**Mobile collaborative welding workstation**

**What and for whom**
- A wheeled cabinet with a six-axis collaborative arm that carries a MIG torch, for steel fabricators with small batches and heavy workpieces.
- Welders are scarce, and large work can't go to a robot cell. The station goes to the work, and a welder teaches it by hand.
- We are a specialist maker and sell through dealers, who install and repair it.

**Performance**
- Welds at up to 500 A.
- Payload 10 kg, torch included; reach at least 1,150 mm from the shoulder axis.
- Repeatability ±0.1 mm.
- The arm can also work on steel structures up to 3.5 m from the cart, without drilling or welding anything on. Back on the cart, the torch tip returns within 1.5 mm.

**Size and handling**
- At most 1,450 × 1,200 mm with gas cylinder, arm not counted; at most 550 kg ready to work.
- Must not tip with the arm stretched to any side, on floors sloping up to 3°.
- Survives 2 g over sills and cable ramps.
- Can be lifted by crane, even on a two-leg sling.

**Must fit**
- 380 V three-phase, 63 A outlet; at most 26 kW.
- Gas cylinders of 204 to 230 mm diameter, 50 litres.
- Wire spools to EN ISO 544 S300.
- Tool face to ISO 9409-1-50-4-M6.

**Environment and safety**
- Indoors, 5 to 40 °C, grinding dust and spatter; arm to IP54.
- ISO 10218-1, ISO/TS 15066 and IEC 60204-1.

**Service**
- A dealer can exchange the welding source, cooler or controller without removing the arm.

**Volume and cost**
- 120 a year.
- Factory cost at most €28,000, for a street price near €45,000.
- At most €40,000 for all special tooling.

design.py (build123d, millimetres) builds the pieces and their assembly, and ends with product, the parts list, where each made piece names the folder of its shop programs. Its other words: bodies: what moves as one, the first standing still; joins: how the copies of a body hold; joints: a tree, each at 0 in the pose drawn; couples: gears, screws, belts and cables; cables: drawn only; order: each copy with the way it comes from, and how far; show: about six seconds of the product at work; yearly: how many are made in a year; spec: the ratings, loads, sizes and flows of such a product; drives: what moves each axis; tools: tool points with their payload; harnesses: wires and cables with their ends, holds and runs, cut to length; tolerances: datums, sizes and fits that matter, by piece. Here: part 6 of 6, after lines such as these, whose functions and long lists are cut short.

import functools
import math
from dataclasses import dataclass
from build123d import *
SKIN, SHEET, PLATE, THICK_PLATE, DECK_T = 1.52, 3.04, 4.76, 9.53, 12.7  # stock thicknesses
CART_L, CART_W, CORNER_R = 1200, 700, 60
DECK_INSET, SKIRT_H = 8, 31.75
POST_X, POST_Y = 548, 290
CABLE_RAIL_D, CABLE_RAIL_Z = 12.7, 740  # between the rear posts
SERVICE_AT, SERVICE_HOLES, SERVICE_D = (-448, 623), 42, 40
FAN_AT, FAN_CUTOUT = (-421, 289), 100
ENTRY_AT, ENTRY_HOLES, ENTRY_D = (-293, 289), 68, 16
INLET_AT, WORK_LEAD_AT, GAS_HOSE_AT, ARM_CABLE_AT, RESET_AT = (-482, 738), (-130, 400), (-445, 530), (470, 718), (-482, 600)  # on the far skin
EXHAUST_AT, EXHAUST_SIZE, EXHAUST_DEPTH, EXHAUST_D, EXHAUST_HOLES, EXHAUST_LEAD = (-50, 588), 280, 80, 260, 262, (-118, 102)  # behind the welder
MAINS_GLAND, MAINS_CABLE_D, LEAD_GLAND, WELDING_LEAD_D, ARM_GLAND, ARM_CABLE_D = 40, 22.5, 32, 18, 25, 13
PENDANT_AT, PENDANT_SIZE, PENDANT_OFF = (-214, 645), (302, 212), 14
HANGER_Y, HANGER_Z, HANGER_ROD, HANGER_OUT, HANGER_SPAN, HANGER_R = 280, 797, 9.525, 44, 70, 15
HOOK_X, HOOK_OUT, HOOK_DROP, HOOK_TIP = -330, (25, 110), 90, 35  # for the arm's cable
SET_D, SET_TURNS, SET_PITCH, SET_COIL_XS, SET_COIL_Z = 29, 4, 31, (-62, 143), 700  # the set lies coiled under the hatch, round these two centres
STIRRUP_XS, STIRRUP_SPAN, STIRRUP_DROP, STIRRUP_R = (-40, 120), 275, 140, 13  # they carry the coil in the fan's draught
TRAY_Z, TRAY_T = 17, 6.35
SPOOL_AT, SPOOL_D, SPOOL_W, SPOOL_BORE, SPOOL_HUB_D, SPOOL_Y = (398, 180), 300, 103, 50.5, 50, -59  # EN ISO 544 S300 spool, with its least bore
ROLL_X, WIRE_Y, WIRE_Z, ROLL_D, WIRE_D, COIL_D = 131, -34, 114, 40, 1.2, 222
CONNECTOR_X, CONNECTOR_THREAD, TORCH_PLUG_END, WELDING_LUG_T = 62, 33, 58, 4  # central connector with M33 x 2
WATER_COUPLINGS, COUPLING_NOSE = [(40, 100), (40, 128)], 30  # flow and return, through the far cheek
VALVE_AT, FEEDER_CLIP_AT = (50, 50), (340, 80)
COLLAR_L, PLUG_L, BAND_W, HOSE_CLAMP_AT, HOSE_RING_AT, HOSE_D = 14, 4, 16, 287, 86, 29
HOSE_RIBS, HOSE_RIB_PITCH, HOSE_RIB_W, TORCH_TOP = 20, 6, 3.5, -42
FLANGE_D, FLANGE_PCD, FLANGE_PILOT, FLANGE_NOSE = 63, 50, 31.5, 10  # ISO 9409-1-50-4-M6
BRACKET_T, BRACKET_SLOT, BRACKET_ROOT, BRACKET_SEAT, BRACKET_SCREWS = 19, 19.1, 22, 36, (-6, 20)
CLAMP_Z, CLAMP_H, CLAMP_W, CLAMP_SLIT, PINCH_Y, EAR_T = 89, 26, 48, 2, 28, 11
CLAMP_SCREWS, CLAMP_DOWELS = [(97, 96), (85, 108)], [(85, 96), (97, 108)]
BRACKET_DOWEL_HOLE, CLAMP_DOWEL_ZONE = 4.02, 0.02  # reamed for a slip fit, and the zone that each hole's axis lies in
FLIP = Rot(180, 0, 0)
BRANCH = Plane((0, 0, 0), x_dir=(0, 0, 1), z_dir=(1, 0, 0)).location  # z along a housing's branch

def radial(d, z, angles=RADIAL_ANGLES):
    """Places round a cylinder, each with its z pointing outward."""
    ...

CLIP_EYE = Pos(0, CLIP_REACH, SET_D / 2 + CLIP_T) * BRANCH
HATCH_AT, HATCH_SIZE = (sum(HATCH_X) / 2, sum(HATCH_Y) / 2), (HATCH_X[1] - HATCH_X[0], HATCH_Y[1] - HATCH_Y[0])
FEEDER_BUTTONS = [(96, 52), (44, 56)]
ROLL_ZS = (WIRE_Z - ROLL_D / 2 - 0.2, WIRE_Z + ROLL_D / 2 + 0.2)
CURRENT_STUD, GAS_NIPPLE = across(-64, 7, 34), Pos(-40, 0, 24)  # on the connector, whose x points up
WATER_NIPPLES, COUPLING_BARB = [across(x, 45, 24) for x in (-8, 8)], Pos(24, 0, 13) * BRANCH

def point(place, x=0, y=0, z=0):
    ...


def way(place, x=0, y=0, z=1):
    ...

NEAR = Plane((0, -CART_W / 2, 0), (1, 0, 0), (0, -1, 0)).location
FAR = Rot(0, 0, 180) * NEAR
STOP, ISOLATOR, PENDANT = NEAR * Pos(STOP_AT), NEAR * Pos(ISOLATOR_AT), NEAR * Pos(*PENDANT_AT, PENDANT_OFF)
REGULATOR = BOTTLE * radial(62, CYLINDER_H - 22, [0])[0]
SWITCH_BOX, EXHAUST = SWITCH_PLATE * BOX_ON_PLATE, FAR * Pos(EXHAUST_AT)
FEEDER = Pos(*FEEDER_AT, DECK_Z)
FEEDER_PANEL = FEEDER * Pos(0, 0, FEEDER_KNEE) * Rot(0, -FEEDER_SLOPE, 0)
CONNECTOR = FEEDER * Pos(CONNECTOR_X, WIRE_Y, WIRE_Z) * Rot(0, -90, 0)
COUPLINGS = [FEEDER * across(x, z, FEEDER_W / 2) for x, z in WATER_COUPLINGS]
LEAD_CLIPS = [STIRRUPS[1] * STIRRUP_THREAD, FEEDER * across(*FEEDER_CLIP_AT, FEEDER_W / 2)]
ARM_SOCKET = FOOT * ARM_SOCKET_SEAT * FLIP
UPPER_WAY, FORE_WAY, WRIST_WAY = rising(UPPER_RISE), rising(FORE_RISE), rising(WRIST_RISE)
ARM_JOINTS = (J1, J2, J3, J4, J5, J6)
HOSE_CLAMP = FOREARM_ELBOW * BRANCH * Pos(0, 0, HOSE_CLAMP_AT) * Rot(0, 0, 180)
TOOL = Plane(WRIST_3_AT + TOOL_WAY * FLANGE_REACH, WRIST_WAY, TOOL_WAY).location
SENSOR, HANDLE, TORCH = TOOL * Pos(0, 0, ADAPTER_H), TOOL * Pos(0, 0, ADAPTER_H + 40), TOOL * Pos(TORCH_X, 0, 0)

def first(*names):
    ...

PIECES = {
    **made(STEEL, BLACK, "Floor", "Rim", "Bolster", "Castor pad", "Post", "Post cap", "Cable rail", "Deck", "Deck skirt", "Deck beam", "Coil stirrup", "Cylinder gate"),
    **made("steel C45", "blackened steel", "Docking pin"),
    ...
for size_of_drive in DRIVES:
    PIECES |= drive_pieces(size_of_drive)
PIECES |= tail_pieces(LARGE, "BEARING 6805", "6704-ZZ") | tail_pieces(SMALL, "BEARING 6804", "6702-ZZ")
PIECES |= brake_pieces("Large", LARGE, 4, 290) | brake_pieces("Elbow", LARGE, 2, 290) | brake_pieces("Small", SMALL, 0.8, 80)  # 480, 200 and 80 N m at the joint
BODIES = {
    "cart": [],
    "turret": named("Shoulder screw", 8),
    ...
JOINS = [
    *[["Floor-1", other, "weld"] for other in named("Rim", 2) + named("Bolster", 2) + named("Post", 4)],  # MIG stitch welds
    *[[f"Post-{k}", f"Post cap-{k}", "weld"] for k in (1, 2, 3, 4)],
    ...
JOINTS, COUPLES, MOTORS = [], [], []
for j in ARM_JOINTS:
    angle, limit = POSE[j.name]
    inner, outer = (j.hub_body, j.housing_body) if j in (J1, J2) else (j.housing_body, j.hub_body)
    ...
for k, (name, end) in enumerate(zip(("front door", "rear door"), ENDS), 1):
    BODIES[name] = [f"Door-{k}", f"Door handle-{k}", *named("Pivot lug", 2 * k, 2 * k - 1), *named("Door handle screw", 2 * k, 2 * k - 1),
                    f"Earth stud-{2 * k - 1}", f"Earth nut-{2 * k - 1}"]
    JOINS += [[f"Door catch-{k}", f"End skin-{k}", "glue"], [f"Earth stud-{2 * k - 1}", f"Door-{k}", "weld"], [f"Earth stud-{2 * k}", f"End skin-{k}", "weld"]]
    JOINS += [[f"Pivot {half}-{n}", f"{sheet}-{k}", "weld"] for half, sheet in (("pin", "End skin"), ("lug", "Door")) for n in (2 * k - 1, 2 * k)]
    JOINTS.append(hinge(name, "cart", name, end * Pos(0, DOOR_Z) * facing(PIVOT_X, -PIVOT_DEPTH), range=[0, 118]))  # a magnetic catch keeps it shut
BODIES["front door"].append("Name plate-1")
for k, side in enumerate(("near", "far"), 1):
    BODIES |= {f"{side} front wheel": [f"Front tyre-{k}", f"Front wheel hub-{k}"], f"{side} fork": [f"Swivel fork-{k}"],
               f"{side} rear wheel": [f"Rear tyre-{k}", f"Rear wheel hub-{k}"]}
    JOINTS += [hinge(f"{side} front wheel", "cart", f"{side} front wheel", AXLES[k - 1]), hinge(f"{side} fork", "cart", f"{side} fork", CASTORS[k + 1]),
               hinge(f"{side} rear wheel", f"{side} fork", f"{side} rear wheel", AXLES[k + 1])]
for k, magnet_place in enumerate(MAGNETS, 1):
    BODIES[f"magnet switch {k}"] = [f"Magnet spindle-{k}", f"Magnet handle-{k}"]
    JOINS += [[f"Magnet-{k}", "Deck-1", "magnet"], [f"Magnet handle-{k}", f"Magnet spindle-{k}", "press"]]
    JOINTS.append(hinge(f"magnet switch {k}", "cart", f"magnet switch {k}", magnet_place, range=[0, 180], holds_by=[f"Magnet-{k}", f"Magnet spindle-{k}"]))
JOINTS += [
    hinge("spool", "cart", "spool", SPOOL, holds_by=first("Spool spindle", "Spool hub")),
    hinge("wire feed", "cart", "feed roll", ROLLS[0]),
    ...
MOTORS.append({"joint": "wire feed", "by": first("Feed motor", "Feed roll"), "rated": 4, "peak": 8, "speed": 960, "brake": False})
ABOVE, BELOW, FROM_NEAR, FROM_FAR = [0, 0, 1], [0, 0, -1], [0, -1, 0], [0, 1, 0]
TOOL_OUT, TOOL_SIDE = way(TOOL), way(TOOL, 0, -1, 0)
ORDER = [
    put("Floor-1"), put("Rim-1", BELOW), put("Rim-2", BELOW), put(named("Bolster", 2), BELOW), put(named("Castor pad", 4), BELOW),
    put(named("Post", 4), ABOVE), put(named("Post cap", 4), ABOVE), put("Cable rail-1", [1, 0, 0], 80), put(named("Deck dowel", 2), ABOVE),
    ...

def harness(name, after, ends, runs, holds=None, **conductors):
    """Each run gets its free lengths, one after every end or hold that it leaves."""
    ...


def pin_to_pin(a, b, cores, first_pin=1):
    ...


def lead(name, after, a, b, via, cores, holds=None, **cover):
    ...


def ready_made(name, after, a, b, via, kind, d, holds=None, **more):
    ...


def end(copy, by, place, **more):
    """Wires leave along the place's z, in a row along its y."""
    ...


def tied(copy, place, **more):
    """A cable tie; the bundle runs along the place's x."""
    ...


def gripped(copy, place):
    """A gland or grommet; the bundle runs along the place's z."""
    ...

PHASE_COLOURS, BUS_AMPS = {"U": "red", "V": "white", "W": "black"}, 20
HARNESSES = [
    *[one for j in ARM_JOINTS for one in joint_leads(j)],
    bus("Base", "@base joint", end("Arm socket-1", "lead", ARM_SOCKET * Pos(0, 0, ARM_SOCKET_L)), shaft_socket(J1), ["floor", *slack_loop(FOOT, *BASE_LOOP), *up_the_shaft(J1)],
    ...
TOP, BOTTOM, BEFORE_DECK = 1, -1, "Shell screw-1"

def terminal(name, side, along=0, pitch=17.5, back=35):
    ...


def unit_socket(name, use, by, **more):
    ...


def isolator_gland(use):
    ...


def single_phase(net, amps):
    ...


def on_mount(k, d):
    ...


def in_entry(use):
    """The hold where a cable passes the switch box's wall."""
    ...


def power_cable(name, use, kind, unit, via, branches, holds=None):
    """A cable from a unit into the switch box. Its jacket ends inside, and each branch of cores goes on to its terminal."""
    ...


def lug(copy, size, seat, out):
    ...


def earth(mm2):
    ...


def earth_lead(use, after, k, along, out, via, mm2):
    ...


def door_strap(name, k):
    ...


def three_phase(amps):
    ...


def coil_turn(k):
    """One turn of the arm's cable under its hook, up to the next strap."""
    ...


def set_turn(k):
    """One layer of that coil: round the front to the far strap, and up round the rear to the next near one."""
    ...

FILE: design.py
def set_strap(n, side, k):
    return {"by": "tape", "on": f"Coil stirrup-{n + 1}", "at": [STIRRUP_XS[n], HATCH_AT[1] + side * SET_R, SET_COIL_Z + k * SET_PITCH], "along": [side, 0, 0]}


def on_feeder(*points):
    return [point(FEEDER, *at) for at in points]


# Hook-and-loop tape keeps the arm's cable on its hook and the lead set in its stirrups; uncoiled, they let arm and feeder stand on work 4 m from the cart
SET_R = (STIRRUP_SPAN - SET_D) / 2 - 1.5
COIL_TURNS, COIL_SIZE, COIL_PITCH = 4, (270, 400), ARM_CABLE_D + 0.5
COIL_TOP = Vector(HOOK_X, CART_W / 2 - DECK_INSET + HOOK_OUT[1] - HANGER_R - 1, HANGER_Z - HOOK_DROP + (HANGER_ROD + ARM_CABLE_D) / 2)
MAINS_CORES = [*three_phase(42), ("N", "16 mm2 flex blue", 7), *earth(16)]
STOP_WIRE, RESET_WIRE = "0.5 mm2 flex yellow", "0.5 mm2 flex white"
LOW_VOLTS = [("+24V", "0.5 mm2 flex red", 0.5), ("0V", "0.5 mm2 flex blue", 0.5)]
FEEDER_CORES = {"motor": (("FEED+", "red", 3.5), ("FEED-", "black", 3.5)), "valve": (("GAS+", "brown", 0.2), ("GAS-", "blue", 0.2)),
                "inch": (("INCH", "green", 0.01), ("INCH_COM", "white", 0.01)), "purge": (("PURGE", "yellow", 0.01), ("PURGE_COM", "grey", 0.01))}
FEEDER_WIRES = [(net, f"{user}.{pin}", colour, amps) for user, pair in FEEDER_CORES.items() for pin, (net, colour, amps) in enumerate(pair, 1)]
HARNESSES += [
    ready_made("Mains", BEFORE_DECK, {"by": "open", "at": [490, 510, 460], "out": ABOVE}, isolator_gland("in"), [[484, 478, 600], "gland", "rail"], "5x16 cable", MAINS_CABLE_D,
               {"gland": gripped("Mains gland-1", FAR * Pos(*INLET_AT, 10)), "rail": tied("Cable rail-1", Pos(POST_X - 18, 40, CABLE_RAIL_Z) * Rot(0, 0, 90))},
               cores=[[net, str(k), str(k), size.split()[-1], amps] for k, (net, size, amps) in enumerate(MAINS_CORES, 1)]),
    power_cable("Switched mains", "mains", "5x16 cable", isolator_gland("out"), [],
                [(terminal("Mains terminals", TOP, -6, 9), [[462, 95, 635], [468, 155, 570], [425, 178, 490], [340, 179, 455]], MAINS_CORES)]),
    earth_lead("chassis", "Earth screw-1", 1, 56, FROM_FAR, [[335, 241, 285], [400, 252, 275], "entry", [395, 317, 272], [320, 310, 250], [225, 308, 218]], 16),
    earth_lead("shell", BEFORE_DECK, 2, 38, BELOW, [[338, 224, 298], [410, 255, 300], "entry", [415, 322, 335], [380, 333, 450]], 10),
    earth_lead("deck", "Lifting eye-1", 3, 20, FROM_FAR, [[340, 205, 285], [430, 240, 295], "entry", [438, 318, 340], [412, 310, 520], [400, 304, 715], [388, 230, 795]], 10),
    door_strap("Front", 1), door_strap("Rear", 2),
    lead("Welder breaker", "@switchgear", terminal("Mains terminals", TOP, -48, 9), terminal("Welder breaker", BOTTOM), [], three_phase(37)),
    lead("Cooler breaker", "@switchgear", terminal("Mains terminals", TOP, 30, 7), terminal("Cooler breaker", BOTTOM), [[320, 200, 480]], single_phase("L1", 2.6), cover="sleeve"),
    lead("Controller breaker", "@switchgear", terminal("Mains terminals", TOP, 52, 7), terminal("Controller breaker", BOTTOM), [], single_phase("L2", 5), cover="sleeve"),
    lead("Contactor", "@switchgear", terminal("Welder breaker", TOP), terminal("Contactor", TOP, back=55), [[340, 122, 680], [345, 63, 680]], three_phase(37)),
    power_cable("Welder supply", "welder", "4x16 cable", unit_socket("Welder", "mains", "lead"), [[195, 40, 627], [275, -50, 612], [376, -88, 600], [432, -62, 600]],
                [(terminal("Contactor", BOTTOM, back=55), [[446, 75, 580], [432, 92, 520], [390, 80, 475], [350, 58, 490]], three_phase(37)),
                 (terminal("Mains terminals", BOTTOM, -56), [[465, 65, 575], [470, 100, 450], [425, 125, 300], [345, 129, 280]], earth(16))]),
    power_cable("Cooler supply", "cooler", "3x1.5 cable", unit_socket("Cooler", "mains", "lead"), [[475, -102, 605], [488, -60, 668]],
                [(terminal("Cooler breaker", TOP, back=30), [[450, 135, 680], [365, 176, 670]], single_phase("L1", 2)),
                 (terminal("Mains terminals", BOTTOM, 2), [[485, 190, 640], [470, 210, 420], [400, 192, 305], [335, 187, 300]], earth(1.5))]),
    power_cable("Exhaust supply", "exhaust", "3x1.5 cable", end("Exhaust fan-1", "lead", EXHAUST * Pos(*EXHAUST_LEAD, -6) * FLIP), ["plate", [284, 0, 705], [340, -45, 705], [430, -48, 695]],
                [(terminal("Cooler breaker", TOP, back=50), [[425, 130, 692], [345, 176, 685]], single_phase("L1", 0.6)),
                 (terminal("Mains terminals", BOTTOM, -16), [[475, 205, 660], [480, 225, 420], [410, 175, 295], [335, 169, 295]], earth(1.5))], {"plate": on_mount(4, 7.1)}),
    power_cable("Controller supply", "controller", "3x1.5 cable", unit_socket("Controller", "mains", "lead"), [[-130, -95, 620], [100, -150, 675], [300, -110, 672], [405, -45, 676]],
                [(terminal("Controller breaker", TOP, back=30), [[430, 145, 700], [370, 211, 675]], single_phase("L2", 5)),
                 (terminal("Mains terminals", BOTTOM, -34), [[428, 120, 650], [420, 140, 420], [385, 150, 305], [335, 151, 300]], earth(1.5))]),
    lead("Low voltage supply", "@switchgear", terminal("Controller breaker", TOP, back=50), terminal("Power supply", BOTTOM, pitch=6),
         [[322, 235, 668], [316, 262, 620], [312, 272, 330], [312, 230, 255], [345, 110, 255]], single_phase("L2", 0.4), cover="sleeve"),
    lead("Relay supply", "@switchgear", terminal("Power supply", TOP, -10, 5), terminal("Safety relay", TOP, 0, 5, 65), [[360, 65, 440]], LOW_VOLTS, cover="sleeve"),
    lead("Contactor coil", "@switchgear", terminal("Safety relay", TOP, 0, 5, 45), terminal("Contactor", BOTTOM, 0, 30, 25), [],
         [("COIL+", "0.5 mm2 flex red", 0.2), ("COIL-", "0.5 mm2 flex blue", 0.2)], cover="sleeve"),
    harness("Stop chain", BEFORE_DECK,
            {"inputs": terminal("Safety relay", TOP, 0, 5, 25), "outputs": terminal("Safety relay", BOTTOM, 0, 5, 25), "controller": unit_socket("Controller", "safety", "M12 8", fitted_in_place=True),
             "button": end("Stop contacts-1", "ferrule", STOP * Pos(0, 0, -SKIN - 45) * FLIP, pitch=8)},
            [["inputs", "join"], {"via": ["outputs", [405, 38, 275], [438, 30, 330], "join"], "cover": "braid"},
             {"via": ["join", "entry", [400, -180, 560], "cooler", "fork"], "cover": "braid"},
             {"via": ["fork", [-160, -160, 615], "controller"], "cover": "braid"}, {"via": ["fork", [-250, -255, 670], [-425, -255, 720], "button"], "cover": "braid"}],
            {"join": {"at": [436, 28, 520], "along": ABOVE}, **in_entry("stop"), "cooler": on_mount(3, 6.4), "fork": {"at": [-60, -225, 610], "along": [-1, 0, 0.2]}},
            wires=[*[[f"{net}{k}", a, b, STOP_WIRE, 0.03] for k in (1, 2) for net, a, b in (("TEST", f"inputs.{2 * k - 1}", f"button.{2 * k - 1}"),
                                                                                         ("LINK", f"button.{2 * k}", f"controller.{2 * k - 1}"),
                                                                                         ("STOP", f"controller.{2 * k}", f"inputs.{2 * k}"))],
                   *pin_to_pin("controller", "outputs", [(f"SAFE{k}", "0.5 mm2 flex orange", 0.02) for k in (1, 2, 3, 4)], 5)]),
    harness("Reset", BEFORE_DECK,
            {"relay": terminal("Safety relay", BOTTOM, 0, 5, 45), "mirror": terminal("Contactor", TOP, 0, 30, 25), "button": end("Reset button-1", "solder", FAR * Pos(*RESET_AT, -22) * FLIP, pitch=6)},
            [["relay", [385, 50, 255], "fork"], ["mirror", [400, 45, 670], [422, 45, 620], [455, 60, 400], [458, 75, 285], "fork"],
             {"via": ["fork", "entry", [462, 315, 330], [480, 306, 560], "button"], "cover": "sleeve"}], {"fork": {"at": [458, 130, 262], "along": FROM_FAR}, **in_entry("reset")},
            wires=[["RESET", "relay.1", "button.1", RESET_WIRE, 0.03], ["MIRROR", "button.2", "mirror.1", RESET_WIRE, 0.03], ["READY", "mirror.2", "relay.2", RESET_WIRE, 0.03]]),
    lead("Fan", BEFORE_DECK, terminal("Power supply", TOP, 10, 5), end("Filter fan-1", "lead", NEAR * Pos(FAN_AT[0] + 42, FAN_AT[1] - 42, -36) * FLIP),
         [[400, 100, 445], [475, 45, 520], "entry", [468, -26, 535], [445, -25, 380], [340, -25, 230], "rear", [20, -25, 215], [-45, -90, 215], [-70, -250, 215], "side",
          [-250, -305, 222], [-360, -290, 230]], LOW_VOLTS, {**in_entry("fan"), "rear": on_mount(1, 5), "side": on_mount(2, 5)}, cover="sleeve"),
    ready_made("Welder bus", "@switchgear", unit_socket("Controller", "bus", "M12 5"), unit_socket("Welder", "bus", "M12 5"),
               [[-180, -90, 650], [100, -70, 640], [215, -25, 595], [200, 32, 585]], "CAN cable", 6, amps=0.1),
    ready_made("Flow switch", "@switchgear", unit_socket("Controller", "switch", "M8 4"), unit_socket("Cooler", "switch", "M8 4"), [[-140, -178, 610], [25, -135, 630]],
               "sensor cable", 4.5, amps=0.05),

    ready_made("Service outlet", BEFORE_DECK, unit_socket("Controller", "service", "M12 power 3"), end("Service socket-1", "lead", NEAR * Pos(*SERVICE_AT, -24) * FLIP), [[-446, -240, 612]],
               "3x1.5 cable", 7.1, cores=[[net, str(k), str(k), size.split()[-1], amps] for k, (net, size, amps) in enumerate(single_phase("L2", 2) + earth(1.5), 1)]),
    ready_made("Arm cable", "Foot bolt-1", unit_socket("Controller", "arm", "M23 8", fitted_in_place=True), end("Arm socket-1", "M23 8", ARM_SOCKET * Pos(0, 0, -22) * FLIP),
               [[-445, -80, 690], [-465, 100, 718], "gland", [-435, 425, 718], "strap0", *[stop for k in range(COIL_TURNS) for stop in coil_turn(k)],
                [-225, 388, 740], [-172, 375, 810], [-170, 315, 852], [-200, 255, 865], [-250, 185, 905]], "hybrid robot cable, 48 V on 4 mm2, earth and a screened CAN pair", ARM_CABLE_D,
               {"gland": gripped("Arm gland-1", FAR * Pos(*ARM_CABLE_AT, 10)),
                **{f"strap{k}": {"by": "tape", "on": "Cable hook-1", "at": point(Pos(COIL_TOP), y=-k * COIL_PITCH), "along": [1, 0, 0]} for k in range(COIL_TURNS + 1)}}, amps=BUS_AMPS),
    ready_made("Pendant cable", "Pendant-1", unit_socket("Controller", "pendant", "M12 12", fitted_in_place=True),
               end("Pendant-1", "lead", PENDANT * Pos(100, -PENDANT_SIZE[1] / 2 - 14, 15) * Rot(90, 0, 0)),
               [[-295, -250, 605], [-295, -290, 560], [-293, -288, 345], "grommet", [-275, -392, 287], [-230, -398, 289], [-196, -398, 336], [-180, -392, 450], [-184, -358, 530], "turn1",
                [-345, -357, 540], [-368, -362, 460], [-330, -366, 392], [-255, -366, 372], [-185, -364, 410], [-160, -358, 490], [-180, -356, 570], "turn2",
                [-355, -357, 550], [-380, -374, 470], [-364, -384, 412], [-292, -384, 365], [-177, -378, 375], [-119, -380, 438]], "pendant cable, 24 V, data and two stop pairs", 9,
               # Hook-and-loop tape holds its two turns behind the pendant; they pull free with it and give 2 m
               {"grommet": gripped("Entry grommet-1", NEAR * Pos(*ENTRY_AT, 2)),
                **{f"turn{k}": {"by": "tape", "on": "Near skin-1", "at": point(NEAR, -262, z, 5), "along": [-1, 0, 0]} for k, z in ((1, 600), (2, 611))}}, amps=0.5),
    ready_made("Work lead", BEFORE_DECK, unit_socket("Welder", "minus", "screw"), {"by": "open", "at": [110, 480, 270], "out": ABOVE},  # it goes on 6 m to its clamp
               [[205, 160, 400], [145, 265, 400], "gland"], "welding cable", WELDING_LEAD_D, {"gland": gripped("Lead gland-1", FAR * Pos(*WORK_LEAD_AT, 10))}),
    *[ready_made(f"Torch {use}", "Torch plug-1", end(f"Water coupling-{k + 1}", "fitting", COUPLINGS[k] * Pos(0, 0, -COUPLING_NOSE) * FLIP),
                 end("Torch plug-1", "fitting", CONNECTOR * WATER_NIPPLES[k]), [], "black water hose", 8) for k, use in enumerate(("flow", "return"))],
    ready_made("Gas to torch", "@wire drive", end("Gas valve-1", "fitting", FEEDER * Pos(VALVE_AT[0] - 11, VALVE_AT[1] - 6, 38) * BRANCH * FLIP),
               end("Torch connector-1", "fitting", CONNECTOR * GAS_NIPPLE), [point(FEEDER, 13, 22, 48), point(FEEDER, 12, -12, 64)], "black gas hose", 6),
    harness("Lead set", "Gas regulator-1",
            {"plus": unit_socket("Welder", "plus", "screw"), "stud": lug("Torch connector-1", 10, CONNECTOR * CURRENT_STUD, way(FEEDER, 3, 0, -1)),
             **{use: unit_socket("Cooler", use, "fitting") for use in ("flow", "return")},
             **{f"coupling{k}": end(f"Water coupling-{k}", "fitting", place * COUPLING_BARB) for k, place in enumerate(COUPLINGS, 1)},
             "regulator": end("Gas regulator-1", "fitting", REGULATOR * radial(70, 100, [0])[0]),
             "gas": end("Gas valve-1", "fitting", FEEDER * Pos(VALVE_AT[0] + 11, VALVE_AT[1] + 8, 34) * BRANCH),
             "welder": unit_socket("Welder", "feeder", "M17 8"), "jacket": {"by": "strip", "at": point(FEEDER, 210, 96, 85), "along": FROM_NEAR},
             "motor": end("Feed motor-1", "lead", FEEDER * Pos(ROLL_X + 24, WIRE_Y + 94, ROLL_ZS[0]) * BRANCH), "valve": end("Gas valve-1", "lead", FEEDER * Pos(*VALVE_AT, TRAY_Z + TRAY_T + 52)),
             **{user: end(copy, "solder", FEEDER_PANEL * Pos(*at, -22) * FLIP, pitch=6) for user, copy, at in zip(("inch", "purge"), first("Inch button", "Gas button"), FEEDER_BUTTONS)}},
            [["plus", [215, 132, 565], [245, 95, 645], [200, 30, 688], "cart"], ["welder", [250, 175, 625], [265, 80, 675], [200, 22, 706], "cart"],
             ["flow", [175, -85, 640], [185, -15, 688], "cart"], ["return", [205, -85, 645], [200, -10, 695], "cart"],
             ["regulator", [398, 571, 1000], [475, 520, 760], [465, 440, 560], point(FAR, *GAS_HOSE_AT), [443, 314, 570], [430, 305, 700], [380, 255, 745], [335, 120, 740],
              [310, 20, 740], [260, -25, 728], [190, -2, 706], "cart"],
             {"via": ["cart", *[stop for k in range(SET_TURNS) for stop in set_turn(k)], [250, 218, 802], [315, 210, 828], [385, 205, 845], [485, 140, 845], [490, 20, 855], [410, -40, 874],
                      "feeder"], "cover": "sleeve"},
             ["feeder", *on_feeder((262, 96, 53), (218, 48, 47), (175, 6, 39), (125, 0, 37.5)), "stud"], ["feeder", *on_feeder((280, 130, 68), (225, 130, 85)), "jacket"],
             ["feeder", *on_feeder((210, 120, 52), (120, 114, 85)), "coupling1"], ["feeder", *on_feeder((210, 116, 66), (120, 114, 112)), "coupling2"],
             ["feeder", *on_feeder((280, 114, 38), (235, 100, 34), (200, 76, 32), (160, 72, 31)), "gas"], ["jacket", point(FEEDER, 195, 66, 90), "motor"],
             ["jacket", point(FEEDER, 195, 72, 125), point(FEEDER, 150, 70, 162), "fork"], ["fork", point(FEEDER, 55, 60, 120), "valve"], ["fork", "inch"], ["fork", "purge"]],
            {**{name: gripped(f"Lead clip-{k + 1}", LEAD_CLIPS[k] * CLIP_EYE) for k, name in enumerate(("cart", "feeder"))},
             **{f"far{k}": set_strap(1, 1, k) for k in range(SET_TURNS)}, **{f"near{k}": set_strap(0, -1, k) for k in range(1, SET_TURNS)},
             "fork": {"at": point(FEEDER, 118, 68, 165), "along": [-1, 0, 0]}},
            cables=[*[{"kind": kind, "d": d, "from": a, "to": b} for kind, d, a, b in (("welding cable", WELDING_LEAD_D, "plus", "stud"), ("water hose", 8, "flow", "coupling1"),
                                                                                     ("water hose", 8, "return", "coupling2"), ("gas hose", 6, "regulator", "gas"))],
                    {"kind": "8x0.75 cable", "d": 9, "from": "welder", "to": "jacket", "cores": [[net, str(k), str(k), colour, amps] for k, (net, _, colour, amps) in enumerate(FEEDER_WIRES, 1)]}],
            wires=[[net, f"jacket.{k}", to, f"0.75 mm2 flex {colour}", amps] for k, (net, to, colour, amps) in enumerate(FEEDER_WIRES, 1)]),
]

# The torch hose is bought ready-made: a ribbed conduit round the wire's liner, the current cable, a gas tube and two water tubes.
TORCH_HOSE = [["cart", point(CONNECTOR, z=TORCH_PLUG_END), [-1, 0, 0]], ["cart", [-72, -165, 985], [0.05, 0.7, 1]], ["upper arm", [47, 35, 1186], [0.38, 0.5, 1]],
              ["forearm", [182, 138, 1537], [0, -0.05, 1]], ["forearm", [36, 72, 1656], [-1, -0.42, 0.34]],
              ["forearm", point(HOSE_CLAMP, y=HOSE_RING_AT), list(FORE_WAY)], ["forearm", [-590, -66, 1909], [-1, -0.17, 0.58]],
              ["outer wrist", [-765, -112, 1991], [-1, -0.38, 0.05]],
              ["tool", point(TORCH, z=TORCH_TOP - HOSE_RIBS * HOSE_RIB_PITCH), TOOL_OUT], ["tool", point(TORCH, z=TORCH_TOP), TOOL_OUT]]
# The conduit's spiral rib, where it stands out behind the torch
HOSE_RIB = [["tool", point(place, (HOSE_D + 1) / 2), way(place, 0, math.pi * (HOSE_D + 1), -HOSE_RIB_PITCH)]
            for place in (TORCH * Pos(0, 0, TORCH_TOP - k * HOSE_RIB_PITCH / 4) * Rot(0, 0, 90 * k) for k in range(4 * HOSE_RIBS + 1))]

# At work: a fillet weld round the inside of a tray that stands before the cart; the six axes' angles at each taught point
APPROACH, RETREAT = (8, 24.6, 14.9, 46.2, -21.8, -53.2), (-19.3, 20.8, 19.1, 51.7, 16.2, 68.8)
WELD_PATH = [(15.1, 30.1, 20.7, 60.1, -20, -60.6), (11.6, 32.4, 12, 38.1, -21.1, -39.4), (12.2, 36.8, 3.3, 23.1, -14.7, -24.1), (15.1, 40.2, -2.2, 15.6, -4.3, -12.6),
             (5.8, 36, 2.2, 15.6, -1.7, -3.6), (-4.1, 33.6, 4.8, 15.8, 1, 5.9), (-14.1, 33.1, 5.4, 16.4, 3.7, 15.5), (-23.5, 34.6, 4.1, 17.5, 6.1, 24.6),
             (-21, 32, 9, 27.4, 15.2, 37.2), (-21.5, 27.8, 17.5, 44.2, 19, 54.2), (-26.9, 24.4, 26.8, 65.1, 13.7, 76.2)]
FEED_STEP = 300  # degrees of the feed roll from point to point


def move_to(angles, seconds, fed=0, **more):
    wire = {"wire feed": -fed * FEED_STEP, "pressure roll": fed * FEED_STEP, "spool": round(fed * FEED_STEP * ROLL_D / COIL_D)}
    return {"move": {j.name: angle for j, angle in zip(ARM_JOINTS, angles)} | wire, "seconds": seconds, **more}


SHOW = [{"move": {"isolator": 90}, "seconds": 0.4}, move_to(APPROACH, 1), move_to(WELD_PATH[0], 0.4),
        *[move_to(angles, 0.4, k, steady=True) for k, angles in enumerate(WELD_PATH[1:], 1)],
        move_to(RETREAT, 0.4, len(WELD_PATH) - 1), move_to([0] * 6, 1.1, len(WELD_PATH) - 1)]


def dowel_pair(face, depth, drop=0):
    """The torch holder's dowel holes in one piece: they count from the face that it seats on, and from the first hole."""
    axes = [[x, BRACKET_T / 2 + depth, z - drop] for x, z in CLAMP_DOWELS]
    return {"general": "ISO 2768-mK", "datums": [[face[0], BRACKET_T / 2, face[1] - drop], axes[0]], "features": [{"at": at, "position": CLAMP_DOWEL_ZONE} for at in axes]}


CLAMP_FACE = [sum(pair) / 2 for pair in zip(*CLAMP_DOWELS)]
TOLERANCES = {"Torch bracket": dowel_pair(CLAMP_FACE, -5), "Torch clamp": dowel_pair(CLAMP_FACE, 5, CLAMP_Z)}

product = {
    "name": "Mobile collaborative welding workstation",
    "yearly": 120,
    "pieces": PIECES,
    "bodies": BODIES,
    "joins": JOINS,
    "joints": JOINTS,
    "couples": COUPLES,
    "drives": MOTORS,
    "tools": [{"on": "Tool flange-1", "at": point(TOOL), "payload_kg": 10}],  # torch and teaching handle count towards it
    "cables": [{"d": HOSE_D, "finish": "black rubber", "through": TORCH_HOSE}, {"d": HOSE_RIB_W, "finish": "black rubber", "through": HOSE_RIB},
               {"d": WIRE_D, "finish": "copper", "through": [["cart", point(FEEDER, SPOOL_AT[0] - 25, WIRE_Y, SPOOL_AT[1] - 109), [-1, 0, 0.23]],
                                                             ["cart", point(FEEDER, 196, WIRE_Y, WIRE_Z), [-1, 0, 0]], ["cart", point(CONNECTOR, z=TORCH_PLUG_END), [-1, 0, 0]]]}],
    "harnesses": HARNESSES,
    "tolerances": TOLERANCES,
    "order": ORDER,
    "show": SHOW,
    "spec": {"grams": 430000,
             "volts": 380, "watts": 26000, "mates": [["Tool flange-1", f"PCD {FLANGE_PCD}"]]},
}
